Subject: Single-seat electric multirotor for supervised flying grounds

Hello,

We equip supervised low-level flying grounds, and fit each aircraft to one customer's site. Our customers' visitors want to fly themselves after a short course. We need a single-seat passenger multirotor aircraft, battery powered, and expect to take 50 a year.

It must carry 100 kg and fly at up to 40 km/h, with the pilot's legs and displays sheltered from wind and spray. We need 8 minutes of hover at full load with a fifth of the charge left. Losing any one motor or any one battery must still leave enough lift and power to land.

The take-off pads are 4 m square, and everything that turns must stay inside them. Overnight each aircraft stands in a stall 4 m long, 1 m wide and 1.8 m high, and crews should get it in and out without tools or unplugging cables. Four people lift it onto a trailer with the batteries out, so it may weigh 100 kg at most like that. One person changes the batteries, so none may exceed 20 kg. Our charging rooms are set up for 24-cell lithium batteries, 89 V nominal and 101 V full.

Pilots will sit on the side of the aircraft as they climb in. Pilot and batteries must stay put in a 9 g forward stop. It works outdoors from 0 to 40 °C, in dust and light rain. Flights run until dusk, so ground crew must see which way it faces.

We place it in the middle of the market: cost matters, but not ahead of the safety points above. We understand you have a general metal shop with machining, sheet work, welding and some printing, and the usual suppliers of castings, mouldings, profiles, composites, motors, electronics and coatings.

Please send us a proposal.

Regards,
Site Equipment Purchasing

---

## What the pad, the stall and a lost motor demand

I budget 85 kg empty and 36 kg of batteries, so take-off mass is 85 + 36 + 100 = 221 kg. The cases that size the aircraft are:

- **Hover:** 221 × 9.81 = 2,170 N, or 542 N at each of four corners.
- **Full thrust:** about twice the weight, so I size each corner for 1.1 kN.
- **9 g stop:** 100 × 9 × 9.81 = 8.8 kN from the pilot and 1.6 kN from each 18 kg battery.
- **Boarding:** 100 kg sitting on one side rail.

## Choosing the layout

| Question | Option | Result at the brief's limits |
|---|---|---|
| Rotors | Four single rotors | One failure forces the opposite rotor to zero for balance, and yaw control goes. Rejected |
| | Eight in one ring | In 4 m each disc is at most about 1.2 m, and the end discs sweep over nose and tail. Eight arms must also be stowed. Rejected |
| | **Four coaxial pairs** | 1,448 mm propellers sweep 3,604 × 3,448 mm. Chosen |
| Stowing | Removable arms | Power and data connectors are opened every night. Rejected |
| | Arms swing back level | The 152 mm motors must pass outside a cage about 680 mm wide, which makes some 980 mm in a 1 m stall. Rejected |
| | **Arms fold upward** | About 840 mm wide over the skids. Chosen |
| Body | Moulded carbon shell | Large moulds for 50 a year, and every bracket needs a bonded insert. Rejected |
| | **Welded tube cage** | Saws, benders and jigs; brackets weld on anywhere. Chosen |

The rotor axes stand 2,000 mm apart across and 2,156 mm along. The rear arms sit 175 mm above the front ones. The closest cage tube is the tail brace beside the rear lower propeller, about 107 mm from its tip.

## Turning the propellers

Each rotor hovers at 1,730 rpm and 22 N m. The direct-drive motor gives 25 N m continuously and 50 N m at peak. Full thrust at 2,400 rpm takes 44 N m. No reducer is needed.

With one motor dead, its partner and the opposite pair each carry 1.33 rotor shares, and the other four rotors 1.33 each. That is 22 × 1.33 = 29 N m: above the continuous rating, but well under peak for a landing.

Two 6004 bearings carry each rotor. The outer one is located and takes thrust both ways; the inner one floats on a wave washer, so heat doesn't preload the pair. In hover, with 271 N of thrust and the washer's 120 N counted double, life is (9.4 / 0.78)³ = 1,750 million turns, about 17,000 h before gyroscopic loads.

## Arms that fold but can't fold in flight

Spars and arms are 50 × 44 mm carbon tube. Just outside the sleeve the bare spar sees 1.1 kN × 848 mm = 933 N m. Over a section modulus of 4,910 mm³ that is 190 MPa. The tube's maker must still state its strength, and a spar with its cable windows cut must carry this load in its sleeve.

Each fold has its pivot 40.5 mm above the tube's axis and a 10 mm safety pin 40.5 mm below. Lift puts 1.1 kN × 750 mm / 81 mm = 10.2 kN on the pin, or 65 MPa in double shear. A sprung hook stands behind it, with 0.3 mm of play so that the pin loads first. Stop faces carry droop.

Folded to 96°, the same pin locks a horn on the arm into the root. A second pin parks the upper propeller fore and aft. The cables stay connected: they cross the fold in a conduit, with slack coiled in the arm.

## A cage for sitting on and stopping in

Most rails are 25 mm 6061 tube, and most posts and bars 22 mm; end posts, waist rails and harness bar are 28 mm. Walls follow load: 4 mm in end posts, waist rails and harness bar, 3 mm in lower rails and skids, 2.5 mm where a lost motor twists the cage or the batteries are strapped to it, and 1.6 mm in the other struts and bars. As welded, I count on 110 MPa beside a weld.

Each battery stands against a rubber buffer, held by two screws and a 5 kN strap round the tray bars. A flat windscreen and nose panels shelter legs and displays.

## Power that survives losing half of itself

Hover draws 410 A at 89 V, or 36.5 kW. One battery with just enough energy would weigh about 29 kg, so there are two of 42 Ah and 18 kg: 2 × 42 × 89 = 7.5 kWh. One alone gives the 430 A needed to hover, against a rating of 550 A for a landing.

Each battery feeds common copper bars through a contactor and a 630 A fuse. Each motor controller has its own 200 A fuse and 16 mm² pair, at 52 / 16 = 3.3 A/mm² in hover. Two separate 13.8 V channels, each with its own flight controller, can each fly the aircraft. The switchgear sits in a sealed case under the floor, bolted and plugged from above.

White headlamps and red tail lamps show which way it faces. The green and amber lights on the pods look the same from ahead and behind, and only make the arms visible.

## Materials and processes at 50 a year

| Pieces | Material | Process | What it asks of the shape |
|---|---|---|---|
| Cage tubes | 6061-T6 | Sawn or bent, coped, TIG welded, powder coated | Few diameters; vent holes in tubes that weld closed |
| Panels, seat, tray, boxes, brackets | 5052-H32 | Laser cut, bent or rolled | Stock gauges; 9.5 mm bend radius in 6.35 mm plate |
| Windscreen | PC | Routed | Flat |
| Fold halves | 7075-T6 | Milled | Pin holes reamed in line |
| Pod housings | 6063-T6 | Extruded, milled | One constant hollow section |
| Pod plates, propeller plates | 6061-T6 | Laser cut | Flat; the pod plates' close holes follow in a jig |
| Pod sockets, stator carriers, rotor caps | 6061-T6 | Turned, drilled or milled | Round about one axis |
| Controller covers | 6061-T6 | Milled | Straight fin slots |
| Shafts, fold pins | 42CrMo4 | Turned | Round; the bar comes quenched and tempered |
| Latch hooks | 42CrMo4 | Milled | Flat profile |
| Pod caps, loom guides | PA12 | Powder printed | No tooling |
| Busbars | Copper | Sawn, drilled, tapped, tinned | Two alike |

Stators, magnet rings, bearings, propellers, carbon tubes, controllers, batteries, contactors, sticks, harness and lamps are bought.

## Building and servicing it

1. Weld the side frames, join them with cross tubes, add sleeves and skids, and open the sleeve bores in line.
2. Bond and bolt the spars; fit footplate, switchgear, cockpit, seat, battery tray and panels.
3. Bond each arm in a jig that holds its rotor axis upright, then pin the fold. Controller covers and pod caps go on with a bead of silicone.
4. Bolt in the cables, close the case and hatch, and fit the batteries. Propellers go on last.

In service, the hatch and case lid open the switchgear, and the batteries come out below and behind the seat.

## Check against the brief

- **Payload, 100 kg:** not shown yet. Hover takes 22 of 25 N m at the budgeted mass, but 23.5 at the 100 kg that pieces and cables now add up to. That 6% margin is thin on a hot day, so a motor must first hold 23.5 N m in 40 °C air, or a stronger one go in.
- **40 km/h:** to be tested.
- **Shelter from wind and spray:** to be tested. Ventilation holes would let spray through to the legs, so the nose sides and footplate have none, and the headlamps' plate closes the nose from bar to bar.
- **8 minutes with a fifth left:** met by calculation for new, warm batteries; 7.48 × 0.8 / 36.5 h = 9.8 minutes, or 8.9 at 100 kg empty. Their capacity at 0 °C and with age is to be had from the supplier.
- **Lost motor:** met on torque; control and the cage's twist to be tested. The cage has no cross diagonals, so unequal lift twists it. I estimate 35 MPa per 100 N, or 63 MPa at the 181 N that follows a failure.
- **Lost battery:** not shown until the 550 A battery and the contactors are confirmed. One alone gives 430 A at the budgeted mass, 475 A at 100 kg empty, and 430 × (240 / 221)^1.5 = 487 A if the batteries grow to 20 kg each. A rating of 450 A would be too close for the first and too low for the others, so batteries and plugs are rated 550 A for a landing. A 500 A fuse would run at 97% of its rating in a closed case, so the main fuses are 630 A. The contactors carry 500 A and would run as close, or over it as the voltage falls: their maker must allow that for a landing, or larger ones must go in. With a fifth of the charge left, the other battery lasts 0.2 × 42 Ah / 430 A = 70 s, or 62 s at 487 A, so the pilot must land at once.
- **4 m pad:** met in the middle of the pad, 3,604 × 3,448 mm. That spares 198 mm at nose and tail; whether pilots land so closely is to be tested.
- **Stall:** met only with all blades fore and aft, at about 3.60 × 0.84 × 1.46 m. Only the upper propellers are pinned; crews turn the lower ones by hand. Nothing holds those, and a blade that swung upright would reach 2.1 m, so each arm needs a second parking pin. The lower motors have the hole for it, but the model lacks the pin and the hole in the pod plate that would stow it in flight. Both must be drawn before release.
- **100 kg without batteries:** missed by the sum. The budget is 85 kg, but the pieces add up to just over 90 kg and the cables to some 10 kg more. At 100 kg, hover would take 23.5 N m a rotor, and about 475 A from one battery alone. Seat, floor and other sheet parts must be lightened until the sum stays below 100 kg, and the aircraft then weighed; how is to be worked out. The model that follows doesn't have this yet, and can't be released without it. The cables need their copper.
- **20 kg a battery:** met at 18 kg for a battery of 450 A; to be confirmed for this one, which must also give 550 A for a landing.
- **24 cells, 89 V:** met.
- **9 g stop:** to be tested. The tightest place in the cage is at the harness bar's welds, where a 25 × 4 mm bar would see 104 of 110 MPa. Harness anchorages are usually made for 1.33 times the load, or 138 MPa, so harness bar and waist rails are of the end posts' 28 × 4 mm tube: 138 × 1,206 / 1,594 mm³ = 105 MPa, to be confirmed by a pull on a welded frame. What holds the batteries has still to be worked out for 1.6 kN each. At the tail the waist rails pass about 3 mm above the spar sleeve.
- **Sitting on the side:** to be tested; estimated at 73 of 110 MPa in the 28 mm waist rails, where 25 mm ones would see 96. The usual factor of 1.5 on a person's weight makes that 109 MPa, against 144 in the thinner rails. That is too close for an estimate, so a welded side frame must first carry 150 kg.
- **Dust, rain, 0 to 40 °C:** to be tested, above all the controllers' cooling and their covers. Bare joints would let dust and rain in, so these and the pod caps sit on a bead of silicone.
- **Direction seen at dusk:** lamps fitted; their range, and the view from the side, to be tested.
- **No tools, no unplugging:** met for folding, but not yet for rolling in and out. The skids have no wheels, the stall leaves no room for bearers at the sides, and with its batteries in, at 121 kg or more, the aircraft is too heavy to lift onto a trolley. Each therefore needs a pair of clip-on wheels for the inner sides of its skids, with hand levers that raise it, as helicopters on skids have. They stay on the ground. They aren't drawn yet, and must be before release.
- **Cost:** not costed; to be added up for 50 a year before release.

One more trade-off: a controller at full torque draws 186 A, and a fuse that blows in flight stops a motor. A 150 A fuse could blow in such a burst, so each is 200 A. At that current the 16 mm² wires carry 12.5 A/mm² and warm by about 0.9 °C a second, so from 70 °C they take some two minutes to reach the 180 °C that their silicone stands. Software must still keep such bursts short.

design.py (build123d, millimetres) builds the pieces and their assembly, and ends with product, the parts list, where each made piece names the folder of its shop programs. Its other words: bodies: what moves as one, the first standing still; joins: how the copies of a body hold; joints: a tree, each at 0 in the pose drawn; stops: copies that meet at the end of a range; springs: their two ends; cables: drawn only; order: each copy with the way it comes from, and how far; show: about six seconds of the product at work; carries: the load of its use; yearly: how many are made in a year; spec: the ratings, loads, sizes and flows of such a product; drives: what moves each axis; tools: tool points with their payload; balances: it walks, flies, swims or balances. Part 1 of 4:

FILE: design.py
"""Single-seat aircraft with four coaxial pairs of rotors. x runs from nose to tail, the pilot's right is +y."""

import functools
import math
from collections import defaultdict, namedtuple

from build123d import *


X, Y, Z = Vector(1, 0, 0), Vector(0, 1, 0), Vector(0, 0, 1)
LEFT, RIGHT = -1, 1
SIDES = {LEFT: "Left", RIGHT: "Right"}
FOOT = (Align.CENTER, Align.CENTER, Align.MIN)

# Rotor axes: x and height of each cross arm, and half the track
ARMS = {"front": (-1080, 405), "rear": (1076, 580)}
TRACK, FOLD_Y = 1000, 250
POSE = {("front", LEFT): (-95, -22), ("front", RIGHT): (10, -80), ("rear", LEFT): (-8, 60), ("rear", RIGHT): (13, -60)}  # upper and lower blades, from x

# Cage tubes; a cope is sawn a little over the tube that it sits on, and off centre so that its crotch bears
RAIL_D, STRUT_D, POST_D, COPE_PLAY, COPE_SEAT = 25, 22, 28, 0.5, 0.14
STRUT_WALL, POST_WALL = 1.6, 4
# The waist rail is the sill, the harness bar and the tray bars hold pilot and packs at 9 g, and the arch with its posts and bars takes the twist of a lost motor
WALLS = {"arch": 2.5, "waist rail": 4, "lower rail": 3, "skid": 3, "diagonal": 2.5, "dash post": 2.5, "lower post": 2.5,
         "Harness bar": 4, "Dash bar": 2.5, "Roof bar": 2.5, "Front tray bar": 2.5, "Rear tray bar": 2.5}
TUBE_VENT, RAIL_VENT_AT, STRUT_VENT_AT = 3, 45, 70  # every tube that welds close has a hole that vents and drains it
POST_LENGTH, POST_ARM_Z, POST_SETBACK = 245, 143, 28
NOSE_X, NOSE_Y = ARMS["front"][0] - POST_SETBACK, 118
TAIL_X, TAIL_Y = ARMS["rear"][0] + POST_SETBACK, 132
NOSE_LOW, NOSE_HIGH, TAIL_LOW, TAIL_WAIST, TAIL_ARCH, TAIL_HIGH = 290, 474, 478, 627, 632, 655
NOSE_SPLAY = 0.2  # the nose widens by this much a side for each mm aft
FLOOR_Z, SILL_Y, SKID_Z = 138, 262, 15
KNEE_X, DASH_NODE_X, DASH_TOP_X = -745, -625, -672
SKID_FRONT_X, SKID_REAR_X = -650, 490
SHOE_D, SHOE_LENGTH, SHOE_GAP, SHOE_X = 2 * SKID_Z, 60, 22, (-487, 326)
SLEEVE_D, SLEEVE_WALL, SLEEVE_BORE, SLEEVE_LENGTH = 56, 3, 50.4, 304  # its bore is opened in line after welding
LOOM_Y, WINDOW_Y, WINDOW, TRIM = 75, 80, (42, 26, 8), 1.5  # cable windows in sleeve and spar: length, height, corner; their rubber lining
SPOT_D, SPOT_DEPTH = 14, 1  # seats of the spar's cross bolt
BOSS_D, BOSS_HEIGHT, BOSS_THREAD = 16, 30, 8
ANTENNA_X, CAMERA_X = -572, -530


def arch_point(x, z):
    return (x, NOSE_Y + (TAIL_Y - NOSE_Y) * (x - NOSE_X) / (TAIL_X - NOSE_X), z)


def nose_point(x, z):
    return (x, NOSE_Y + NOSE_SPLAY * (x - NOSE_X), z)


# Bent rails of the right side: corners of the centre line, and the radius at each bend
RAILS = {
    "arch": ([arch_point(*p) for p in ((NOSE_X, NOSE_HIGH), (DASH_TOP_X, 797), (-235, 1020), (375, 1108), (TAIL_X, TAIL_ARCH))], [500, 1800, 600]),
    "waist rail": ([nose_point(-660, 470), (-20, 368, 560), (TAIL_X, TAIL_Y, TAIL_WAIST)], [1600]),
    "lower rail": ([nose_point(NOSE_X, NOSE_LOW), nose_point(KNEE_X, FLOOR_Z), (-400, SILL_Y, FLOOR_Z), (530, SILL_Y, FLOOR_Z), (TAIL_X, TAIL_Y, TAIL_LOW)], [250, 250, 250]),
}
SKID_CORNERS, SKID_BEND, EAR_TRIM = [(-735, 348, SKID_Z), (560, 412, SKID_Z)], 100, 7  # the ears of its copes are cut back blunt

# Straight tubes of one side: the rail and the x at each end
STRUTS = {
    "dash post": (("waist rail", DASH_NODE_X), ("arch", DASH_TOP_X)),
    "shin post": (("lower rail", -873), ("waist rail", DASH_NODE_X)),
    "diagonal": (("lower rail", 270), ("waist rail", -575)),
    "lower post": (("lower rail", 300), ("waist rail", 560)),
    "upper post": (("waist rail", 572), ("arch", 575)),
    "tail brace": (("lower rail", 934), ("waist rail", 590)),
    "skid strut": (("skid", -78), ("lower rail", -78)),
}
# Cross tubes: the rail and the x at which each lands
BARS = {
    "Dash bar": ("arch", -700), "Roof bar": ("arch", 522), "Harness bar": ("waist rail", 520),
    "Foot bar": ("lower rail", -910), "Front floor bar": ("lower rail", -615), "Rear floor bar": ("lower rail", -290),
    "Rear tray bar": ("lower rail", 590), "Front skid tie": ("skid", -320), "Rear skid tie": ("skid", 212),
}
# Cross tubes between the end posts: end, height, and the rail that they are also coped to
END_BARS = {"Upper nose bar": ("front", NOSE_HIGH, "arch"), "Lower nose bar": ("front", NOSE_LOW, "lower rail"),
            "Upper tail bar": ("rear", TAIL_HIGH, None), "Lower tail bar": ("rear", TAIL_LOW, "lower rail")}

# Sheet: stock gauges, and the welded tabs that take the panel screws
THIN, SKIN, STOUT, PLATE, THICK, HEAVY, GLAZING = 1.21, 1.52, 1.9, 3.04, 4.76, 6.35, 2
HEAVY_RADIUS = 9.5  # inside the bends of the heavy plate
TAB_WIDTH, TAB_REACH = 20, 16
PANEL_INSET, PANEL_PROUD = 14, 6
CLEAR = {3: 3.4, 4: 4.5, 5: 5.5, 6: 6.6, 8: 9}
CLOSE = {4: 4.1, 6: 6.1}  # for the screws that clock the arms
PITCH = {3: 0.5, 4: 0.7, 5: 0.8, 6: 1, 8: 1.25, 16: 1.5}
LAMP_Y, LAMP_Z, LAMP_D, LAMP_DEPTH = 75, 355, 52, 60
LAMP_PLATE_HEIGHT = NOSE_HIGH - NOSE_LOW - STRUT_D - 2  # it closes the nose between its bars, and leaves the upper one's vent open
TAIL_LAMP, TAIL_LAMP_Z = (20, 94, 12), 563
HATCH_X = (BARS["Front floor bar"][1], -245)  # the floor behind the footplate lifts out
BOX_X = (BARS["Front floor bar"][1] + BARS["Rear floor bar"][1]) / 2
BOX_LENGTH, BOX_WIDTH, BOX_Z, BOX_LIP = 240, 400, 26, 26
BOX_VENT, BOX_VENT_PITCH, BOX_VENT_Z = (22, 12), 32, (26, 64)
BOX_SCREW_Y = (-160, 0, 160)
TAIL_BOX, TAIL_WING = (985, 1108, 530, 630), 52  # front x, rear x, bottom, top; length of its sides
DASH_Z, DASH_SHELF, DASH_SHELF_WIDTH = (488, 616), 100, 250  # it lies under the pilot's line of sight through the windscreen
DISPLAY, DISPLAY_Z, DISPLAY_SCREWS, DISPLAY_HOLE = (180, 112, 18), 66, (120, 60), 11
STICK_X, STICK_SHELF, STICK_RISE, STICK_OUT, STICK_SCREWS = -185, 64, 22, 41, 32
SWITCH_AHEAD, SWITCH_D, SWITCH_DEPTH = 58, 22, 44  # key and stop button stand ahead of the sticks, within reach in the harness
STICK_BASE, STICK_PIVOT, STICK_LENGTH, STICK_SWING = (46, 36), 26, 128, 20

# Seat: the pan's underside from front to headrest (x, z), and the cheeks' free edge back down
SEAT_LINE, SEAT_BENDS = [(-235, 152), (100, 30), (325, 400), (458, 742)], [85, 300]
SEAT_WIDTH, HEADREST_WIDTH, SHOULDER_DROP = 400, 210, 165
CHEEK_EDGE = [(335, 572), (228, 362), (135, 262), (-190, 250), (-240, 215)]
NECK_RIB, NECK_RIB_Y, NECK_RIB_DROP = (255, 25), 98, 300  # ribs behind the headrest: length and depth, place, foot below its top
SEAT_BOLT_X, SEAT_BOLT_REACH, LUG_WIDTH = (-150, 75), 44, 100
BELT_WIDTH, BELT_T, BELT_Y, BELT_BOLT_Z, BELT_SLOT_DROP = 48, 2, 52, 225, 150

# Battery and switchgear
PACK, PACK_X, PACK_GAP, PACK_FOOT, PACK_CHAMFER = (212, 188, 210), 451, 4, 4, 6
TRAY_X, TRAY_WALL, TRAY_SHIELD, PACK_SCREW_X, PACK_SCREW_Z = (320, 600), 36, 150, (-70, 70), 22
HANDLE, HANDLE_BAR = (18, 124, 44), 10  # over the middle of each pack
PACK_STRAP_Y, PACK_STRAP_WIDTH, BUFFER_Y, BUFFER = 66, 25, 135, (60, 14)
PLUG_X, PLUG_D, PLUG_HEIGHT, PLUG_PIN = (415, 385), 24, 16, 14  # plus and minus
DATA_X, DATA_D, DATA_PIN = 500, 14, 8  # the plug of each pack's monitor

# A sealed case in the perforated box holds the switchgear; its x are from the box's middle
CASE, CASE_WALL, CASE_CORNER, LID_DEPTH, PILLAR_D, LID_SCREWS = (230, 390, 112), 2.5, 8, 8, 15, (212, 372)
CASE_BOSS, CASE_BOSSES = (10, 3.5), [(x, side * y) for side in SIDES for x, y in ((-95, 84), (0, 176), (95, 84))]
PLUS_X, MINUS_X, BUS_WIDTH, BUS_T, BUS_LENGTH = 6, -18, 20, 6, 296
INSULATOR_Y, INSULATORS = 36, {"Minus insulator": 40, "Plus insulator": 70, "Fuse post": 76}
FEED_Y, MAIN_Y = (56, 76, 96, 116), (166, 138)  # the four wires of each arm; a pack's plus and minus
CONTACTOR_X, CONTACTOR_EARS, FUSE_SPAN, BLADE_T = -64, 72, 51, 2
FEED_LUG, MAIN_LUG = (10, 32, 3), (14, 44, 4)  # barrel, length, palm
BOARD, BOARD_X, BOARD_Y, BOARD_HOLES, BOARD_T, BOARD_STAND = (74, 58), -71, 32, (64, 48), 1.6, 8
CONVERTER, CONVERTER_X, CONVERTER_Y, RADAR, RADAR_X, RADAR_WINDOW = (84, 56, 28), 56, 156, (60, 60, 20), 66, 44
ENTRY_HEIGHT, ENTRY_LIP, ENTRY_MARGIN = 20, 2, 10
CONTROLLER, CONTROLLER_Y, DAMPER, RADIO, RADIO_Y = (50, 76, 26), 32, 3, (44, 66, 22), 94  # on the instrument panel's shelf

# Cables: 50, 16 and 10 mm2 silicone wire, screened cables, small leads, and the corrugated conduit in each fold
MAIN_D, FEED_D, PHASE_D, BUS_D, LEAD_D, CONDUIT_D = 13, 8, 6, 4.5, 3, 28
# Looms: an arm's bundle; where it runs beside the seat, with the packs' leads above it; and what holds them
LOOM_R, LOOM_PITCH, LINK_REACH, RUN_Y, RUN_Z, MAINS_Z, STRAP_REACH = 12, 9, 9.5, 226, 164, 196, 26.5
UNDER_Z, UNDER_Y = 117, (215, 245, 232)  # under the floor, where the rear loom and the plus and minus leads lie side by side
STRAP_X, SILL_STRAP_X, UNDER_STRAP_X, DROP_X, SADDLE_X, SADDLE_SCREWS = (680, 790), 14, -208, -1070, (-800, -700), 42
BUNDLE_R, BUNDLE_REACH, WAIST_STRAP_X = 6.5, 20, (-420, -120, 180, 420)  # the small leads along the cage's tubes

# Arm tubes, and the sleeves in their ends that take the screws
TUBE_D, TUBE_BORE, SOCKET_BORE, SOCKET_D, GRIP = 50, 44, 50.3, 60, 76  # the tubes are ground, and bonded with 0.15 of epoxy a side
LINER_D, LINER_BORE, LINER_SCREWS, COUNTERSINK = 43.8, 32, (16, 48), 9
CORE_LENGTH = 20  # a plug in the middle of each spar takes the squeeze of its bolt

# Fold joint: y runs outward from the stop faces, the pivot lies above and the latch below
HALF_LENGTH, HALF_WEB, HALF_BORE = 90, 14, 38
EAR_Z, EAR_R, EAR_FLOOR, EAR_FLAT, RIB_FILLET = 40.5, 10, 30, 30, 10
FORK_WIDTH, FORK_GAP, TONGUE_WIDTH, HOOK_GAP = 44, 26, 25.6, 10.4
GUIDE_PLAY, GUIDE_BORE, GUIDE_MOUTH = 0.4, 30, 3  # a round-mouthed bush in each half, in which the loom's conduit slides
PIN_D, PIN_PLAY, PIN_HEAD, BUSH_D, HOOK_PIN_D, LATCH_Y = 10, 0.04, (15, 3), 12, 8, 22
LOCK_HOLE, HOOK_HOLE, HOOK_PLAY, PIN_GRIP = 10.2, 10.5, 0.3, 0.03  # the safety pin takes the lift before the hook does
FOLD_ANGLE, HOOK_ANGLE, HOOK_T, PIN_PULL = 96, 12, 10, 66
HOOK_BARB, HOOK_BACK, HOOK_FLOOR = 2.5, -10, -5.3  # heights over the pins' line
HOOK_OUTLINE = [(-30, HOOK_BARB, 0), (-45, -10, 2), (-36, -20, 4), (105, -20, 4), (105, HOOK_BACK, 4), (45, HOOK_BACK, 10), (30, 9, 8), (-12, 9, 6)]
SPRING_Y, SPRING_D, SPRING_WIRE, SPRING_SEAT, SPRING_FREE = 62, 7, 0.8, 2, 32

# Pod: y runs outward along the arm from the rotor axis
POD_WIDTH, POD_HEIGHT, POD_LENGTH, POD_CHAMFER = 126, 128, 140, (18, 20)
POD_ROOM = [(59, 30), (50, 33), (50, 52), (46, 56)]  # a quarter of the profile's hollow
POD_WINDOW, POD_END_SCREWS, POD_SIDE_SCREWS = (120, 54, 7), (111, 78), (96, 76)
FLANGE_D, FLANGE_T, FLANGE_PCD, SOCKET_LIP = 84, 9, 72, 4
CAP_DEPTH, CAP_TAPER, CAP_WALL = 16, 0.74, 2.5
COVER, COVER_FLANGE, COVER_BLOCK, FIN_PITCH, FIN_SLOT, FIN_COUNT = (136, 86, 12), 4, 56, 7.5, 4.8, 9
LENS, LENS_Y, LENS_FLOOR = (22, 48, 10), 54, 5
ESC, ESC_SCREWS = (96, 50, 24), 76
DOWEL_D, DOWEL_LENGTH, DECK_DOWELS = 3, 12, [(35, 60), (-35, -60)]  # dowels clock the housing to its plate, and the plate to its socket
DOWEL_SLOT = (4, DOWEL_D + PIN_PLAY)  # the housing's second dowel seat is a slot that points at the first: length and width
# For folding, a pin parks the upper rotor with its blades clear of the cage; in flight it is stowed in the pod plate
PARK_D, PARK_PLAY, PARK_Z, PARK_GRIP, PARK_PULL, STOW_Z, STOW_HOLE = 5, 0.2, 27, 32, 45, 49, 9

# Motor: z runs outward from the pod's face
SPIGOT_D, SPIGOT_DEPTH, NECK_D, SHOULDER_D, NECK_Z = 47, 3, 96, 106, 26
STATOR_D, STATOR_BORE, STATOR_Z, STACK, SLOTS, END_TURN, PRESS = 138, 100, 36, 30, 36, 6, 0.08
KEY_D, KEY_LENGTH, KEY_PCD = 6, 16, 97  # a dowel keys the stator to its carrier
BEARING, BEARING_Z, BEARING_LAND, INNER_LAND = (20, 42, 12), (6, 46), 37, 26  # 6004
CIRCLIP, CIRCLIP_GROOVE = (1.75, 4.1, 5.9), (44.5, 1.85)  # DIN 472 42: thickness, width, lugs
WAVE_WASHER, FLOAT = (41.5, 35, 2.5), 1  # the outer bearing is located, and the inner one floats on this washer: outside, bore, fitted height
MOTOR_PCD, MOTOR_WELL, MOTOR_FLOOR = 72, 20, 6
CAN_D, CAN_BORE, CAN_Z, MAGNETS, AIR_GAP = 152, 147, (24, 82), 42, 0.8
CAN_SCREW_Z, CAN_THREAD = 78, 7
WEB_Z, PAD_Z, NUT_Z, NUT_WELL, HUB_D, PILOT_D, PILOT_HEIGHT = 74, 86, 77, 38, 72, 44, 3
CROWN = [(76, 83), (75, 84), (68, 85), (41, PAD_Z)]  # the cap from its edge to the pad (r, z)
SPOKES, SPOKE_WIDTH, SPOKE_RADII = 6, 11, (41, 68)
SHAFT_THREAD, SHAFT_END, SHAFT_HEAD, SHAFT_KEY = 16, 99, 5, 8
PROP_HUB, PROP_PCD, PROP_PLATE, CAMBER = (80, 18), 58, (76, 30), 0.04  # plate: outside and bore
BLADE = [(28, 48, 0, 15), (78, 54, 6, 12), (135, 90, 22, 11), (205, 112, 27, 11), (310, 104, 19, 9), (450, 82, 13, 7), (590, 60, 10, 5), (685, 40, 9, 3), (724, 14, 8, 2)]  # radius, chord, pitch angle, thickness


# ---------------------------------------------------------------- centre lines

Tube = namedtuple("Tube", "at way d")
Turn = namedtuple("Turn", "entry middle exit before after angle radius")


def mirrored(point, side):
    point = Vector(point)
    return Vector(point.X, side * point.Y, point.Z)


def turns(corners, radii):
    """The arc that rounds each inner corner of a polyline."""
    corners, found = [Vector(c) for c in corners], []
    for a, b, c, radius in zip(corners, corners[1:], corners[2:], radii):
        before, after = (b - a).normalized(), (c - b).normalized()
        half = math.radians(before.get_angle(after)) / 2
        reach, inward = radius * math.tan(half), (after - before).normalized()
        found.append(Turn(b - before * reach, b + inward * radius * (1 / math.cos(half) - 1), b + after * reach, before, after, math.degrees(2 * half), radius))
    return found


def centre_line(corners, radii):
    edges, last = [], Vector(corners[0])
    for turn in turns(corners, radii):
        edges += [Edge.make_line(last, turn.entry), Edge.make_three_point_arc(turn.entry, turn.middle, turn.exit)]
        last = turn.exit
    return edges + [Edge.make_line(last, corners[-1])]


def rail(name, side=RIGHT):
    if name == "skid":
        ends = [node("lower rail", x).at for x in (SKID_FRONT_X, SKID_REAR_X)]
        first, last = (end + (Vector(corner) - end).normalized() * EAR_TRIM for end, corner in zip(ends, SKID_CORNERS))
        corners, radii = [first, *SKID_CORNERS, last], [SKID_BEND] * 2
    else:
        corners, radii = RAILS[name]
    return [mirrored(c, side) for c in corners], radii


@functools.cache
def node(name, x, side=RIGHT):
    """A rail's axis where it passes x on its way aft."""
    edges = [e for e in centre_line(*rail(name, side)) if (e % 0).X > 0 and (e % 1).X > 0]
    edge = next((e for e in edges if x <= (e @ 1).X), edges[-1])
    low, high = 0, 1
    for _ in range(30):
        middle = (low + high) / 2
        low, high = (middle, high) if (edge @ middle).X < x else (low, middle)
    return Tube(edge @ low, edge % low, diameter_of(name))


def post(end, side, z):
    x, y = (NOSE_X, NOSE_Y) if end == "front" else (TAIL_X, TAIL_Y)
    return Tube(Vector(x, side * y, z), Z, POST_D)


def strut_ends(name, side):
    return [node(on, x, side) for on, x in STRUTS[name]]


def strut_axis(name, side, share):
    a, b = (end.at for end in strut_ends(name, side))
    return Tube(a + (b - a) * share, (b - a).normalized(), STRUT_D)


def strut_at_height(name, side, z):
    a, b = (end.at for end in strut_ends(name, side))
    return strut_axis(name, side, (z - a.Z) / (b.Z - a.Z))


def bar_ends(name):
    """The tubes that a cross tube is coped to; the first two carry its ends."""
    if name in END_BARS:
        end, z, beside = END_BARS[name]
        return [post(end, side, z) for side in SIDES] + [node(beside, post(end, side, z).at.X, side) for side in SIDES if beside]
    if name == "Front tray bar":
        return [strut_at_height("lower post", side, node(*BARS["Rear tray bar"]).at.Z) for side in SIDES]
    return [node(*BARS[name], side) for side in SIDES]


def bar_axis(name, y=0):
    at = bar_ends(name)[0].at
    return Tube(Vector(at.X, y, at.Z), Y, diameter_of(name))


def saddle(tube, toward):
    """The cope that fits a tube, for a piece that runs from it toward a point."""
    away = tube.at - Vector(toward)
    away -= tube.way * away.dot(tube.way)
    return Tube(tube.at + away.normalized() * COPE_SEAT, tube.way, tube.d + COPE_PLAY)


def rail_copes(name, side):
    corners = rail(name, side)[0]
    if name == "skid":
        return [saddle(node("lower rail", x, side), corners[k]) for x, k in ((SKID_FRONT_X, 1), (SKID_REAR_X, -2))]
    first = saddle(node("arch", TAIL_X, side), corners[-2]) if name == "waist rail" else saddle(post("front", side, corners[0].Z), corners[1])
    return [first, saddle(post("rear", side, corners[-1].Z), corners[-2])]


def tube_frame(ends):
    """A straight tube's own frame: z along it from its first end, x toward the run of the tube that it sits on."""
    way = (ends[1].at - ends[0].at).normalized()
    return Plane(ends[0].at, x_dir=ends[0].way - way * ends[0].way.dot(way), z_dir=way)


def tube_copes(ends):
    """A straight tube's copes in its own frame."""
    frame, middle = tube_frame(ends), (ends[0].at + ends[1].at) / 2
    saddles = [saddle(tube, middle) for tube in ends]
    return [Tube(frame.to_local_coords(s.at), frame.to_local_coords(frame.origin + s.way), s.d) for s in saddles]


def wall_of(name):
    return WALLS.get(name, STRUT_WALL)


def diameter_of(name):
    """The waist rails and the harness bar are cut from the end posts' stock."""
    if name in ("waist rail", "Harness bar"):
        return POST_D
    return RAIL_D if name in RAILS or name == "skid" else STRUT_D


def span_of(name, ends):
    """Where a straight tube is sawn; one as wide as its rails has the ears of its copes cut back."""
    trim = EAR_TRIM if diameter_of(name) > STRUT_D else 0
    return trim, (ends[1].at - ends[0].at).length - trim


def vent(at, way, d):
    """A hole into the underside of a tube of diameter d."""
    up = (Z - way * way.Z + (X - way * way.X) / 100).normalized()
    return Tube(at - up * d / 2, up, TUBE_VENT)


def rail_vent(name, side):
    start, following = rail(name, side)[0][:2]
    way = (following - start).normalized()
    return vent(start + way * RAIL_VENT_AT, way, diameter_of(name))


def tube_vent(name, ends):
    """A straight tube's vent, near its lower end, in its own frame."""
    frame, (low, high) = tube_frame(ends), sorted((end.at for end in ends[:2]), key=lambda p: round(p.Z))
    way = (high - low).normalized()
    hole = vent(low + way * STRUT_VENT_AT, way, diameter_of(name))
    return Tube(frame.to_local_coords(hole.at), frame.to_local_coords(frame.origin + hole.way), hole.d)


# ---------------------------------------------------------------- features

def cut_hole(at, way, d, depth):
    add(Solid.make_cylinder(d / 2, depth, Plane(Vector(at), z_dir=Vector(way))), mode=Mode.SUBTRACT)


def cut_thread(at, way, size, depth):
    """A blind tapped hole, with its tap drill three pitches deeper."""
    cut_hole(at, way, size, depth)
    cut_hole(at, way, size - PITCH[size], depth + 3 * PITCH[size])


def cut_tube_screws(at):
    """Countersunk holes in both sides of a socket."""
    cut_hole(at - X * SOCKET_D, X, CLEAR[4], 2 * SOCKET_D)
    for way in (X, -X):
        add(Solid.make_cone(0, COUNTERSINK / 2 + 1, COUNTERSINK / 2 + 1, Plane(at + way * (SOCKET_D - COUNTERSINK) / 2, z_dir=way)), mode=Mode.SUBTRACT)


def cope(tube):
    cut_hole(tube.at - tube.way * 3 * tube.d, tube.way, tube.d, 6 * tube.d)


def eased(profile):
    """A turned profile (r, z) with a chamfer at each corner that carries a third number."""
    points = []
    for k, (r, z, *size) in enumerate(profile):
        for near in (profile[k - 1], profile[(k + 1) % len(profile)]) if size else ():
            span = math.hypot(near[0] - r, near[1] - z)
            points.append((r + (near[0] - r) * size[0] / span, z + (near[1] - z) * size[0] / span))
        points += [] if size else [(r, z)]
    return points


def outline(points, plane=Plane.XY):
    """A closed outline (u, v), rounded at each corner that carries a radius."""
    corners = [Vector(p[0], p[1]) for p in points]
    pieces = []
    for k, p in enumerate(points):
        turn = turns([corners[k - 1], corners[k], corners[(k + 1) % len(corners)]], [p[2]])[0] if len(p) > 2 and p[2] else None
        pieces.append((turn.entry, turn.exit, turn.middle) if turn else (corners[k], corners[k], None))
    edges = []
    for (entry, leave, middle), following in zip(pieces, pieces[1:] + pieces[:1]):
        edges += [Edge.make_three_point_arc(entry, middle, leave)] if middle is not None else []
        edges += [Edge.make_line(leave, following[0])] if (following[0] - leave).length > 1e-6 else []
    face = Face(Wire(edges))
    return plane * (face if face.normal_at().Z > 0 else -face)


def turn_about_z(profile):
    revolve(outline(eased(profile), Plane.XZ), Axis.Z)


def inset(points, margin):
    """A convex outline with every side moved inward."""
    corners = [Vector(p[0], p[1]) for p in points]
    moved = []
    for k, b in enumerate(corners):
        u, v = (corners[k - 1] - b).normalized(), (corners[(k + 1) % len(corners)] - b).normalized()
        p = b + (u + v) * margin / abs(u.cross(v).Z)
        moved.append((p.X, p.Y))
    return moved


def ring(pcd, count, start=0):
    return [(pcd / 2 * math.cos(a), pcd / 2 * math.sin(a)) for a in (math.radians(start + 360 * k / count) for k in range(count))]


def grid(length, width):
    return [(u * length / 2, v * width / 2) for u, v in ((1, 1), (-1, 1), (-1, -1), (1, -1))]


def punch(centres, d):
    with Locations(*[(p[0], p[1]) for p in map(tuple, centres)]):
        Circle(d / 2, mode=Mode.SUBTRACT)


# ---------------------------------------------------------------- sheet metal

class Bend(namedtuple("Bend", "at out angle radius t")):
    """A bend in a flat blank: a point on its line, the way to its flange, and its angle (up is positive)."""

    @property
    def k(self):
        return 0.38 if self.radius <= self.t else 0.43 if self.radius <= 3 * self.t else 0.5

    @property
    def allowance(self):
        return math.radians(abs(self.angle)) * (self.radius + self.k * self.t)

    @property
    def hinge(self):
        start = self.at - self.out * self.allowance / 2
        return Axis(start + Z * (self.t + self.radius if self.angle > 0 else -self.radius), self.out.cross(Z) * math.copysign(1, self.angle))

    @property
    def flap(self):
        """Carries the flange from the flat to where it stands once bent."""
        pivot = self.hinge.position
        return Pos(pivot) * Location((0, 0, 0), self.hinge.direction, abs(self.angle)) * Pos(-pivot - self.out * self.allowance)


def bend_at(corner, out, angle, radius, t):
    """The bend whose two undersides would meet at corner, and how much shorter the blank is for it."""
    bend = Bend(Vector(corner), out, angle, radius, t)
    setback = (radius + t * (angle > 0)) * math.tan(math.radians(abs(angle)) / 2)
    return bend._replace(at=bend.at + out * (bend.allowance / 2 - setback)), 2 * setback - bend.allowance


def fold(blank, t, bends=()):
    """Adds the blank to the part, folded at each bend; a flange's own bends are listed before its root."""
    rest, flanges = blank.faces()[0], []
    for bend in bends:
        near, far = (Plane(bend.at + bend.out * s * bend.allowance / 2, z_dir=bend.out) for s in (-1, 1))
        solids = [Solid.extrude(face, Z * t) for face in rest.split(far, Keep.TOP).faces()]
        solids += [s for root, group in flanges if (root - bend.at).dot(bend.out) > 0 for s in group]
        flanges = [(root, group) for root, group in flanges if (root - bend.at).dot(bend.out) <= 0]
        rest = rest.split(near, Keep.BOTTOM).faces()[0]
        seams = [e for e in rest.edges() if all(abs((e @ u - near.origin).dot(bend.out)) < 1e-5 for u in (0, 0.5, 1))]
        knuckles = [Solid.revolve(Face.extrude(e, Z * t), abs(bend.angle), bend.hinge) for e in seams]
        flanges.append((bend.at, knuckles + [bend.flap * s for s in solids]))
    extrude(rest, t, dir=Z)
    for _, group in flanges:
        add(group)


def tab_on(panel, tube, inward):
    """Where a tab's screw hole lies under a panel's inner face when its edge meets a tube."""
    depth = (panel.origin - tube.at).dot(panel.z_dir)
    across = panel.z_dir.cross(tube.way).normalized()
    across *= math.copysign(1, across.dot(inward))
    reach = math.sqrt((tube.d / 2) ** 2 - max(depth - THICK, 0) ** 2) + TAB_REACH
    return Plane(tube.at + panel.z_dir * depth + across * reach, x_dir=-across, z_dir=panel.z_dir)


def on_flat(panel, point):
    p = panel.to_local_coords(Vector(point))
    return (p.X, p.Y)


def flat_tab():
    with BuildSketch() as blank:
        add(outline([(TAB_REACH, -TAB_WIDTH / 2), (TAB_REACH, TAB_WIDTH / 2), (-TAB_WIDTH / 2, TAB_WIDTH / 2, 8), (-TAB_WIDTH / 2, -TAB_WIDTH / 2, 8)]))
    return blank.sketch


def make_tab():
    with BuildPart() as part:
        fold(flat_tab(), THICK)
        cut_hole((0, 0, 0), Z, 4, THICK)
    return part.part


# ---------------------------------------------------------------- cage

def cut_vent(hole):
    cut_hole(hole.at - hole.way, hole.way, hole.d, 7)


def make_rail(name, side):
    line = Wire(centre_line(*rail(name, side)))
    with BuildPart() as part:
        with BuildSketch(Plane(line @ 0, z_dir=line % 0)):
            Circle(diameter_of(name) / 2)
            Circle(diameter_of(name) / 2 - wall_of(name), mode=Mode.SUBTRACT)
        sweep(path=line)
        for tube in rail_copes(name, side):
            cope(tube)
        cut_vent(rail_vent(name, side))
    return part.part


def make_coped_tube(name, ends):
    start, end = span_of(name, ends)
    with BuildPart() as part:
        with BuildSketch(Plane.XY.offset(start)):
            Circle(diameter_of(name) / 2)
            Circle(diameter_of(name) / 2 - wall_of(name), mode=Mode.SUBTRACT)
        extrude(amount=end - start)
        for tube in tube_copes(ends):
            cope(tube)
        cut_vent(tube_vent(name, ends))
    return part.part


def make_strut(name, side):
    return make_coped_tube(name, strut_ends(name, side))


def make_bar(name):
    return make_coped_tube(name, bar_ends(name))


POST_COPE = saddle(Tube(Vector(POST_SETBACK, 0, POST_ARM_Z), Y, SLEEVE_D), Z * POST_ARM_Z)
BOSS_COPE = saddle(Tube(Vector(), X, RAIL_D), Z)


def make_end_post():
    with BuildPart() as part:
        with BuildSketch():
            Circle(POST_D / 2)
            Circle(POST_D / 2 - POST_WALL, mode=Mode.SUBTRACT)
        extrude(amount=POST_LENGTH)
        cope(POST_COPE)
    return part.part


def cut_windows():
    """Cable windows of a cross tube that lies along y, on its +x side."""
    with BuildSketch(Plane.YZ, mode=Mode.PRIVATE) as windows:
        with GridLocations(2 * WINDOW_Y, 0, 2, 1):
            RectangleRounded(*WINDOW)
    extrude(windows.sketch, SLEEVE_D, dir=X, mode=Mode.SUBTRACT)
    cut_hole(Z * -SLEEVE_D, Z, CLOSE[6], 2 * SLEEVE_D)


def make_spar_sleeve():
    with BuildPart() as part:
        with BuildSketch(Plane.XZ):
            Circle(SLEEVE_D / 2)
            Circle(SLEEVE_BORE / 2, mode=Mode.SUBTRACT)
        extrude(amount=SLEEVE_LENGTH / 2, both=True)
        cut_windows()
        for way in (Z, -Z):
            cut_hole(way * (SLEEVE_D / 2 - SPOT_DEPTH), way, SPOT_D, 5)
    return part.part


def make_boss():
    with BuildPart() as part:
        Cylinder(BOSS_D / 2, BOSS_HEIGHT, align=FOOT)
        cope(BOSS_COPE)
        cut_hole((0, 0, 0), Z, BOSS_THREAD, BOSS_HEIGHT)
    return part.part


def boss_frame(on, x, side):
    tube = node(on, x, side)
    up = Z - tube.way * tube.way.Z
    return Plane(tube.at, x_dir=tube.way, z_dir=up)


LAMP_PLATE = Plane((NOSE_X - COPE_PLAY, 0, LAMP_Z), x_dir=-Y, z_dir=-X)  # just ahead of the spar sleeve


def flat_lamp_plate():
    with BuildSketch() as blank:
        with Locations((0, (NOSE_LOW + NOSE_HIGH) / 2 - LAMP_Z)):
            Rectangle(2 * NOSE_Y - POST_D, LAMP_PLATE_HEIGHT)
        punch([(y, 0) for y in (-LAMP_Y, LAMP_Y)], CLEAR[8])
    return blank.sketch


def make_lamp_plate():
    with BuildPart() as part:
        fold(flat_lamp_plate(), STOUT)
    return part.part


# Seat lug: its flat leg meets the lower rail, its bent leg lies against the cheek
CHEEK_Y = SEAT_WIDTH / 2 + PLATE
LUG_SPAN = SILL_Y - RAIL_D / 2 - CHEEK_Y
LUG_BEND, LUG_SAVED = bend_at((LUG_SPAN, 0), X, 90, HEAVY_RADIUS, HEAVY)


def flat_seat_lug():
    hole = LUG_SPAN - LUG_SAVED + SEAT_BOLT_REACH + HEAVY / 2
    half = LUG_WIDTH / 2
    with BuildSketch() as blank:
        add(outline([(0, -half), (hole + 14, -half, 16), (hole + 14, half, 16), (0, half)]))
        punch([(hole, 0)], CLEAR[8])
    return blank.sketch


def make_seat_lug():
    with BuildPart() as part:
        fold(flat_seat_lug(), HEAVY, [LUG_BEND])
    return part.part


STICK_BEND, _ = bend_at((STICK_OUT, 0), X, -90, HEAVY_RADIUS, HEAVY)


def switch_at(side):
    """On a stick's bracket, whose x points inboard."""
    return (0, -side * SWITCH_AHEAD)


def flat_stick_bracket(side):
    half, edge, leg = STICK_SHELF / 2, 26, STICK_OUT + 44
    nose = SWITCH_AHEAD + edge
    corners = [(-edge, -half, 6), (leg, -half, 6), (leg, half, 6), (edge, half, 3), (edge, nose, 16), (-edge, nose, 16)]
    with BuildSketch() as blank:
        add(outline([(x, -side * y, r) for x, y, r in corners]))
        punch(grid(STICK_SCREWS, STICK_SCREWS), CLEAR[4])
        punch([(0, 0)], 10)
        punch([switch_at(side)], SWITCH_D + 0.3)  # IEC 60947 22 mm panel hole
    return blank.sketch


def make_stick_bracket(side):
    with BuildPart() as part:
        fold(flat_stick_bracket(side), HEAVY, [STICK_BEND])
    return part.part


def stick_frame(side):
    a, b = (end.at for end in strut_ends("diagonal", side))
    tube = strut_axis("diagonal", side, (STICK_X - a.X) / (b.X - a.X))
    inward = Z.cross(tube.way).normalized() * side
    return Plane(tube.at - inward * (STRUT_D / 2 + HEAVY + STICK_OUT) + Z * STICK_RISE, x_dir=inward, z_dir=Z)


# ---------------------------------------------------------------- panels

@functools.cache
def nose_side(side):
    """The upright lower face of a nose side, its crease, and its leaning upper face."""
    aft = Vector(1, side * NOSE_SPLAY, 0).normalized()
    out = Z.cross(aft) * side
    corner = post("front", side, NOSE_HIGH).at
    top = node("arch", DASH_TOP_X, side).at - corner
    lean = math.atan2(-top.dot(out), top.Z)
    lower = Plane(corner + out * PANEL_PROUD + Z * PANEL_PROUD * math.tan(lean / 2), x_dir=aft, z_dir=out)
    bend, _ = bend_at((0, 0), Y * -side, -math.degrees(lean), 3 * THIN, THIN)
    return lower, bend, Plane(lower.location * bend.flap)


def nose_side_tabs(side):
    lower, _, upper = nose_side(side)
    return [(lower, "lower rail", node("lower rail", -1030, side), Z), (lower, "shin post", strut_axis("shin post", side, 0.25), -X),
            (lower, "shin post", strut_axis("shin post", side, 0.75), -X), (upper, "dash post", strut_axis("dash post", side, 0.45), -X),
            (upper, "arch", node("arch", -990, side), -Z), (upper, "arch", node("arch", -790, side), -Z)]


def flat_nose_side(side):
    lower, _, upper = nose_side(side)
    knee, top = (on_flat(upper, end.at) for end in strut_ends("dash post", side))
    edge = [(0, 0), top, knee, on_flat(lower, strut_ends("shin post", side)[0].at), on_flat(lower, post("front", side, NOSE_LOW).at)]
    screws = [on_flat(face, tab_on(face, tube, inward).origin) for face, _, tube, inward in nose_side_tabs(side)]
    with BuildSketch() as blank:
        add(outline([(*p, 4) for p in inset(edge, PANEL_INSET)]))
        with Locations(on_flat(lower, (ARMS["front"][0], lower.origin.Y + side * NOSE_SPLAY * POST_SETBACK, ARMS["front"][1]))):
            SlotCenterPoint((-20, 0), (2, 0), SLEEVE_D + 6, mode=Mode.SUBTRACT)
        with Locations(knee):
            RectangleRounded(86, 42, 5, mode=Mode.SUBTRACT)
        punch(screws, 5)
    return blank.sketch


def make_nose_side(side):
    with BuildPart() as part:
        fold(flat_nose_side(side), THIN, [nose_side(side)[1]])
    return part.part


def arch_panel(x):
    """The plane of a panel that lies between the arches, on their straight at x."""
    tube = node("arch", x)
    way = Vector(tube.way.X, 0, tube.way.Z).normalized()
    return Plane(Vector(tube.at.X, 0, tube.at.Z) + way.cross(Y) * PANEL_PROUD, x_dir=way, z_dir=way.cross(Y))


# Panels between the arches: plane, first and last x, margin from the arches' axes, x of the tabs
WINDSCREEN = (arch_panel(-900), (-1094, -712), PANEL_INSET, (-1050, -905, -750))
ROOF = (arch_panel(800), (532, 1082), 12, (670, 850, 1030))


def arch_tabs(panel):
    return [(side, tab_on(panel[0], node("arch", x, side), Y * -side)) for side in SIDES for x in panel[3]]


def flat_arch_panel(panel):
    plane, ends, margin, _ = panel
    (x0, y0), (x1, y1) = (on_flat(plane, node("arch", x).at) for x in ends)
    with BuildSketch() as blank:
        add(outline([(x0, margin - y0, 6), (x1, margin - y1, 6), (x1, y1 - margin, 6), (x0, y0 - margin, 6)]))
        punch([on_flat(plane, tab.origin) for _, tab in arch_tabs(panel)], 5)
    return blank.sketch


def make_windscreen():
    with BuildPart() as part:
        fold(flat_arch_panel(WINDSCREEN), GLAZING)
    return part.part


def make_roof_panel():
    with BuildPart() as part:
        fold(flat_arch_panel(ROOF), THIN)
    return part.part


# The floor bears the pilot stepping in, and every cable runs beneath it. A footplate rises into the nose; behind it a hatch without openings covers the switchgear
FOOT_SLOPE = math.atan2(NOSE_LOW - FLOOR_Z, KNEE_X - NOSE_X)
FLOOR = Plane((0, 0, FLOOR_Z + STRUT_D / 2))
FLOOR_BEND, _ = bend_at((KNEE_X + STRUT_D / 2 * math.tan(FOOT_SLOPE / 2), 0), -X, math.degrees(FOOT_SLOPE), 2 * PLATE, PLATE)
FOOTPLATE = Plane(FLOOR.location * FLOOR_BEND.flap)
FLOOR_MARGIN, HATCH_GAP = 28, 1  # from the rails' axes; from the footplate
FLOOR_TABS = [(bar, tab_on(face, bar_axis(bar, side * y), way)) for side in SIDES for face, bar, y, way in (
    (FOOTPLATE, "Lower nose bar", 30, X), (FOOTPLATE, "Foot bar", 40, -X), (FLOOR, "Front floor bar", 130, -X))]
BOX_TABS = [(bar, tab_on(FLOOR.offset(-SKIN), bar_axis(bar, y), way)) for bar, way in (("Front floor bar", X), ("Rear floor bar", -X)) for y in BOX_SCREW_Y]
GROMMET_HOLE, GROMMET_BORE, GROMMET_LIP = 32, 27, 1.5


def on_floor(x, y):
    """A frame under the footplate, at a place in its blank."""
    return (FOOTPLATE if x < KNEE_X else FLOOR).location * Pos(x, y, 0)


def floor_edge(x, radius=0):
    return (x, node("lower rail", x).at.Y - FLOOR_MARGIN, radius)


def both_sides(edge):
    return outline(edge + [(x, -y, r) for x, y, r in edge[::-1]])


def flat_footplate():
    nose, knee = on_flat(FOOTPLATE, node("lower rail", -1098).at), nose_point(KNEE_X, FLOOR_Z)[1] - FLOOR_MARGIN
    screws = [on_flat(FOOTPLATE if tab.origin.X < KNEE_X else FLOOR, tab.origin) for _, tab in FLOOR_TABS]
    screws += [(x, side * LOOM_Y + way * SADDLE_SCREWS / 2) for x in SADDLE_X for side in SIDES for way in (-1, 1)]
    drops = [(DROP_X, side * LOOM_Y) for side in SIDES]
    with BuildSketch() as blank:
        add(both_sides([(nose[0], nose[1] - FLOOR_MARGIN, 8), (KNEE_X - 4, knee, 0), (KNEE_X + 10, knee, 0), floor_edge(HATCH_X[0] - HATCH_GAP / 2, 3)]))
        punch(screws, 5)
        punch(drops, GROMMET_HOLE)
    return blank.sketch


def make_footplate():
    with BuildPart() as part:
        fold(flat_footplate(), PLATE, [FLOOR_BEND])
    return part.part


def flat_hatch():
    widest = RAILS["lower rail"][0][2][0]
    with BuildSketch() as blank:
        add(both_sides([floor_edge(HATCH_X[0] + HATCH_GAP / 2, 3), (widest, SILL_Y - FLOOR_MARGIN, 0), floor_edge(HATCH_X[1], 8)]))
        punch([on_flat(FLOOR, tab.origin) for _, tab in BOX_TABS], 5)
    return blank.sketch


def make_hatch():
    with BuildPart() as part:
        fold(flat_hatch(), PLATE)
    return part.part


def wall(half, out, t):
    """A wall bent square up from a base, and a function that gives a height on it as a distance in the flat."""
    bend, saved = bend_at(out * half, out, 90, t, t)
    return bend, lambda height: half - saved + height


BOX = Plane((BOX_X, 0, BOX_Z))
BOX_HEIGHT = FLOOR.origin.Z - BOX_Z
BOX_END, BOX_SIDE = ([wall(half, out * way, SKIN) for way in (-1, 1)] for half, out in ((BOX_LENGTH / 2, X), (BOX_WIDTH / 2, Y)))
BOX_LIPS = [bend_at(bend.out * flat(BOX_HEIGHT - SKIN), bend.out, -90, SKIN, SKIN) for bend, flat in BOX_END]
BOX_BENDS = [bend for bend, _ in BOX_LIPS + BOX_END + BOX_SIDE]

# In the case: a plate on its bosses, and on that the busbars, with the minus bar low so that the fuses pass over it
CASE_Z = BOX_Z + SKIN
MOUNT_Z = CASE_Z + CASE_WALL + CASE_BOSS[1]
MOUNT, BOARD_Z = Pos(BOX_X, 0, MOUNT_Z + STOUT), MOUNT_Z + BOARD_STAND
BUS_TOP, MINUS_TOP = (MOUNT.position.Z + INSULATORS[name] + BUS_T for name in ("Plus insulator", "Minus insulator"))
ENTRY_Z = BUS_TOP + MAIN_LUG[0] / 2
WAYS = {"front": -1, "rear": 1}
PLUS_Y = {"front": FEED_Y[1::2], "rear": FEED_Y[::2]}
POSTS = {"Minus insulator": [(MINUS_X, side * INSULATOR_Y) for side in SIDES], "Plus insulator": [(PLUS_X, side * INSULATOR_Y) for side in SIDES],
         "Fuse post": [(PLUS_X + way * FUSE_SPAN, side * y) for end, way in WAYS.items() for side in SIDES for y in PLUS_Y[end]]}
CONTACTOR_HOLES, CONVERTER_HOLES, RADAR_HOLES = [(way * CONTACTOR_EARS / 2, 0) for way in (-1, 1)], [(-28, 0), (28, 0)], grid(48, 48)[::2]

UNITS = {"Contactor": ([(CONTACTOR_X, side * sum(MAIN_Y) / 2) for side in SIDES], CONTACTOR_HOLES),
         "Converter": ([(CONVERTER_X, side * CONVERTER_Y) for side in SIDES], CONVERTER_HOLES), "Radar": ([(RADAR_X, 0)], RADAR_HOLES)}
UNIT_SCREWS = [(x + u, y + v) for centres, holes in UNITS.values() for x, y in centres for u, v in holes]
BOARD_SCREWS = [(BOARD_X + x, side * BOARD_Y + y) for side in SIDES for x, y in grid(*BOARD_HOLES)]
# What each side's cable entry passes: y and diameter
ENTRIES = {"front": {"own switch": (14, LEAD_D), "other switch": (22, LEAD_D), "controller": (30, BUS_D), "headlamp": (38, LEAD_D), **{y: (y, FEED_D) for y in FEED_Y}},
           "rear": {"tail lamp": (18, LEAD_D), **{y: (y, FEED_D) for y in FEED_Y}, **{y: (y, MAIN_D) for y in MAIN_Y}}}


def entry_slot(end):
    """The middle and the length of a cable entry."""
    places = [y for y, _ in ENTRIES[end].values()]
    return (min(places) + max(places)) / 2, max(places) - min(places) + 2 * ENTRY_MARGIN


def flat_switch_box():
    corner = 4 * SKIN + 1  # each wall stops short of its neighbour's bend
    up_end, up_side = BOX_END[0][1], BOX_SIDE[0][1]
    lip = up_end(BOX_HEIGHT - SKIN) - BOX_LIPS[0][1]
    with BuildSketch() as blank:
        Rectangle(2 * (lip + BOX_LIP), BOX_WIDTH - corner)
        Rectangle(BOX_LENGTH - corner, 2 * up_side(BOX_HEIGHT - 1))
        punch([(math.copysign(lip + abs(tab.origin.X - BOX_X) - BOX_LENGTH / 2, tab.origin.X - BOX_X), tab.origin.Y) for _, tab in BOX_TABS], 5)
        with Locations(*[(-up_end(z), BOX_VENT_PITCH * k) for z in BOX_VENT_Z for k in range(-5, 6)]):
            SlotOverall(*BOX_VENT, mode=Mode.SUBTRACT)
        with Locations(*[(BOX_VENT_PITCH * k, side * up_side(z)) for side in SIDES for z in BOX_VENT_Z for k in range(-3, 4)]):
            SlotOverall(*BOX_VENT, rotation=90, mode=Mode.SUBTRACT)
        for end, way in WAYS.items():  # the cables pass these windows without touching
            middle, length = entry_slot(end)
            with Locations(*[(way * up_end(ENTRY_Z - BOX_Z), side * middle) for side in SIDES]):
                SlotOverall(length, ENTRY_HEIGHT, rotation=90, mode=Mode.SUBTRACT)
        punch(grid(*LID_SCREWS), CLEAR[4])
        punch([(RADAR_X, 0)], RADAR_WINDOW)
    return blank.sketch


def make_switch_box():
    with BuildPart() as part:
        fold(flat_switch_box(), SKIN, BOX_BENDS)
    return part.part


def flat_mounting_plate():
    (x, y), (u, v) = (size / 2 - CASE_WALL - 3 for size in CASE[:2]), ((size - PILLAR_D) / 2 - 1 for size in LID_SCREWS)  # its corners clear the case's pillars
    with BuildSketch() as blank:
        add(outline(quartered([(x, v, 3), (u, v, 6), (u, y, 3)])))
        for centres, d in ((sum(POSTS.values(), []), CLEAR[6]), (UNIT_SCREWS + CASE_BOSSES, CLEAR[4]), (BOARD_SCREWS, 4.2), ([(RADAR_X, 0)], RADAR_WINDOW)):
            punch(centres, d)
    return blank.sketch


def make_mounting_plate():
    with BuildPart() as part:
        fold(flat_mounting_plate(), STOUT)
    return part.part


# The tail box wraps the rear sleeve and is welded between the posts
TAIL_BASE = Plane(((TAIL_BOX[0] + TAIL_BOX[1]) / 2, 0, TAIL_BOX[2]))
TAIL_HALF, TAIL_WIDTH = (TAIL_BOX[1] - TAIL_BOX[0]) / 2, 2 * TAIL_Y - POST_D
TAIL_WALLS = [wall(TAIL_WIDTH / 2 + 4, -Y, SKIN), wall(TAIL_WIDTH / 2 + 4, Y, SKIN), wall(TAIL_HALF, -X, SKIN), wall(TAIL_HALF, X, SKIN)]
TAIL_BENDS = [bend for bend, _ in TAIL_WALLS]


def flat_tail_box():
    height, flat, start = TAIL_BOX[3] - TAIL_BOX[2], TAIL_WALLS[2][1], 4 - TAIL_HALF
    with BuildSketch() as blank:
        RectangleRounded(2 * flat(height), TAIL_WIDTH, 4)
        with Locations((start + TAIL_WING / 2, 0)):
            RectangleRounded(TAIL_WING, 2 * TAIL_WALLS[0][1](height), 4)
        punch([(-flat(ARMS["rear"][1] - TAIL_BOX[2]), side * LOOM_Y) for side in SIDES], GROMMET_HOLE)
        punch([(ARMS["rear"][0] - TAIL_BASE.origin.X, 0)], 26)  # for a socket on the spar's nut
    return blank.sketch


def make_tail_box():
    with BuildPart() as part:
        fold(flat_tail_box(), SKIN, TAIL_BENDS)
    return part.part


# The instrument panel lies between the dash posts, and its lower edge turns forward as a shelf
def dash_plane():
    low, high = (strut_at_height("dash post", RIGHT, z).at for z in DASH_Z)
    up = Vector(high.X - low.X, 0, high.Z - low.Z).normalized()
    return Plane(Vector(low.X, 0, low.Z) + Y.cross(up) * PANEL_PROUD, x_dir=Y, z_dir=Y.cross(up))


DASH = dash_plane()
DASH_BEND, _ = bend_at((0, 0), -Y, -90, SKIN, SKIN)
SHELF = Plane(DASH.location * DASH_BEND.flap)
DASH_TABS = [(side, tab_on(DASH, strut_at_height("dash post", side, z), Y * -side)) for side in SIDES for z in (DASH_Z[0] + 30, DASH_Z[1] - 20)]


def flat_instrument_panel():
    (y0, v0), (y1, v1) = (on_flat(DASH, strut_at_height("dash post", RIGHT, z).at) for z in DASH_Z)
    edge = [(DASH_SHELF_WIDTH / 2, -DASH_SHELF, 12), (DASH_SHELF_WIDTH / 2, 5, 1.5), (y0 - PANEL_INSET, 5, 3), (y1 - PANEL_INSET, v1, 6)]
    with BuildSketch() as blank:
        add(outline(edge + [(-x, y, r) for x, y, r in edge[::-1]]))
        punch([on_flat(DASH, tab.origin) for _, tab in DASH_TABS] + [(x, y + DISPLAY_Z) for x, y in grid(*DISPLAY_SCREWS)], 5)
        punch([(0, DISPLAY_Z)], DISPLAY_HOLE)
    return blank.sketch


def make_instrument_panel():
    with BuildPart() as part:
        fold(flat_instrument_panel(), SKIN, [DASH_BEND])
    return part.part


TRAY = Plane((PACK_X, 0, bar_axis("Rear tray bar").at.Z + STRUT_D / 2))
TRAY_HALF = PACK[1] + PACK_GAP / 2 + STOUT
TRAY_WALLS = [wall(TRAY_HALF, -Y, STOUT), wall(TRAY_HALF, Y, STOUT), wall(PACK_X - TRAY_X[0], -X, STOUT)]
TRAY_BENDS = [bend for bend, _ in TRAY_WALLS]
TRAY_BARS = ("Front tray bar", "Rear tray bar")
PACK_Y, PACK_TOP = (PACK[1] + PACK_GAP) / 2, TRAY.origin.Z + STOUT + PACK_FOOT + PACK[2]
TRAY_TABS = [(bar, tab_on(TRAY, bar_axis(bar, side * PACK_Y), way)) for bar, way in zip(TRAY_BARS, (X, -X)) for side in SIDES]


def flat_battery_tray():
    half, front, rear = TRAY_HALF - 5, -TRAY_WALLS[2][1](TRAY_SHIELD), TRAY_X[1] - PACK_X
    with BuildSketch() as blank:
        add(outline([(front, -half, 12), (rear, -half, 12), (rear, half, 12), (front, half, 12)]))
        RectangleRounded(PACK[0], 2 * TRAY_WALLS[0][1](TRAY_WALL), 10)
        punch([on_flat(TRAY, tab.origin) for _, tab in TRAY_TABS], 5)
        punch([(x, side * TRAY_WALLS[0][1](PACK_SCREW_Z)) for x in PACK_SCREW_X for side in SIDES], 7)
        for first, last in ((-TRAY_WALLS[2][1](12), -PACK[0] / 2 - 4), (PACK[0] / 2 + 12, rear + 10)):  # the straps pass here to the bars
            with Locations(*[((first + last) / 2, side * PACK_STRAP_Y) for side in SIDES]):
                RectangleRounded(last - first, PACK_STRAP_WIDTH + 6, 3, mode=Mode.SUBTRACT)
    return blank.sketch


def make_battery_tray():
    with BuildPart() as part:
        fold(flat_battery_tray(), STOUT, TRAY_BENDS)
    return part.part


BUS_HOLES = [side * y for side in SIDES for y in (*FEED_Y, MAIN_Y[1])]


def make_busbar():
    with BuildPart() as part:
        Box(BUS_WIDTH, BUS_LENGTH, BUS_T, align=FOOT)
        for y, d in [(y, 6) for y in BUS_HOLES] + [(side * INSULATOR_Y, CLEAR[6]) for side in SIDES]:
            cut_hole((0, y, 0), Z, d, BUS_T)
    return part.part


def make_interlock_board():
    with BuildPart() as part:
        with BuildSketch():
            Rectangle(*BOARD)
            punch(grid(*BOARD_HOLES), 3.2)
        extrude(amount=BOARD_T)
    return part.part


# ---------------------------------------------------------------- seat

SEAT_POINTS = [Vector(x, 0, z) for x, z in SEAT_LINE]
SEAT_WAYS = [(b - a).normalized() for a, b in zip(SEAT_POINTS, SEAT_POINTS[1:])]
SEAT = Plane(SEAT_POINTS[0], x_dir=SEAT_WAYS[0], z_dir=SEAT_WAYS[0].cross(Y))


def pan_layout():
    """The pan's two rolled bends, from the back, and the length of its blank."""
    bends, run = [], 0
    for k, radius in enumerate(SEAT_BENDS):
        run += (SEAT_POINTS[k + 1] - SEAT_POINTS[k]).length
        bend, saved = bend_at((run, 0), X, SEAT_WAYS[k].get_angle(SEAT_WAYS[k + 1]), radius, PLATE)
        bends.append(bend)
        run -= saved
    return bends[::-1], run + (SEAT_POINTS[3] - SEAT_POINTS[2]).length


PAN_BENDS, PAN_LENGTH = pan_layout()


def flat_seat_pan():
    shoulder = PAN_LENGTH - SHOULDER_DROP
    edge = [(0, SEAT_WIDTH / 2), (shoulder, SEAT_WIDTH / 2, 10), (shoulder + 35, HEADREST_WIDTH / 2, 25), (PAN_LENGTH, HEADREST_WIDTH / 2, 45)]
    with BuildSketch() as blank:
        add(outline(edge + [(x, -y, *r) for x, y, *r in edge[::-1]]))
        with Locations(*[(PAN_LENGTH - BELT_SLOT_DROP, side * BELT_Y) for side in SIDES]):
            SlotOverall(BELT_WIDTH + 14, 12, rotation=90, mode=Mode.SUBTRACT)
    return blank.sketch


def make_seat_pan():
    with BuildPart() as part:
        fold(flat_seat_pan(), PLATE, PAN_BENDS)
    return part.part


SEAT_BOLTS = [(SEAT_BOLT_X[0], FLOOR_Z + SEAT_BOLT_REACH), (SEAT_BOLT_X[1], FLOOR_Z - SEAT_BOLT_REACH)]


def flat_seat_cheek():
    top = SEAT_POINTS[3] - SEAT_WAYS[2] * (SHOULDER_DROP + 10)
    with BuildSketch() as blank:
        add(outline([SEAT_LINE[0], *[(*p, r + PLATE) for p, r in zip(SEAT_LINE[1:3], SEAT_BENDS)], (top.X, top.Z, 5), *[(*p, r) for p, r in zip(CHEEK_EDGE, (25, 200, 60, 50, 25))]]))
        punch(SEAT_BOLTS + [(SEAT_BOLT_X[1], BELT_BOLT_Z)], CLEAR[8])
    return blank.sketch


def make_seat_cheek():
    with BuildPart() as part:
        fold(flat_seat_cheek(), PLATE)
    return part.part


def flat_neck_rib():
    length, depth = NECK_RIB
    with BuildSketch() as blank:
        add(outline([(0, 0), (length, 0), (length, 8, 3), (length - 95, depth, 30), (70, depth, 30), (0, 8, 3)]))
    return blank.sketch


def make_neck_rib():
    with BuildPart() as part:
        fold(flat_neck_rib(), PLATE)
    return part.part


# Cushions: the pan's stretch that each lies on, where it starts, and rows of (along, half width, middle, bolster)
CUSHIONS = {
    "Seat cushion": (0, 4, [(0, 165, 22, 26), (25, 182, 46, 58), (90, 185, 52, 78), (190, 185, 46, 72), (255, 182, 38, 54), (278, 172, 20, 26)]),
    "Lumbar cushion": (1, 72, [(0, 172, 20, 26), (25, 182, 36, 52), (110, 185, 44, 72), (230, 185, 42, 70), (305, 182, 34, 56), (332, 174, 20, 30)]),
    "Shoulder cushion": (2, 30, [(0, 174, 20, 30), (20, 183, 32, 52), (70, 185, 36, 58), (125, 185, 34, 50), (152, 178, 28, 36), (168, 160, 14, 16)]),
    "Headrest": (2, 236, [(0, 84, 16, 14), (14, 98, 42, 40), (45, 104, 58, 56), (90, 104, 58, 56), (122, 92, 44, 40), (138, 62, 16, 14)]),
}


def make_cushion(name):
    with BuildPart() as part:
        for along, half, middle, bolster in CUSHIONS[name][2]:
            crown = [(half, 0), (half, bolster / 2), (0.84 * half, bolster), (0.5 * half, (3 * middle + bolster) / 4)]
            with BuildSketch(Plane.YZ.offset(along)):
                with BuildLine():
                    Spline(*crown, (0, middle), *[(-y, z) for y, z in crown[::-1]])
                    Line((-half, 0), (half, 0))
                make_face()
        loft()
    return part.part


def cushion_frame(name):
    stretch, start, _ = CUSHIONS[name]
    way = SEAT_WAYS[stretch]
    return Plane(SEAT_POINTS[stretch] + way * start + way.cross(Y) * PLATE, x_dir=way, z_dir=way.cross(Y))
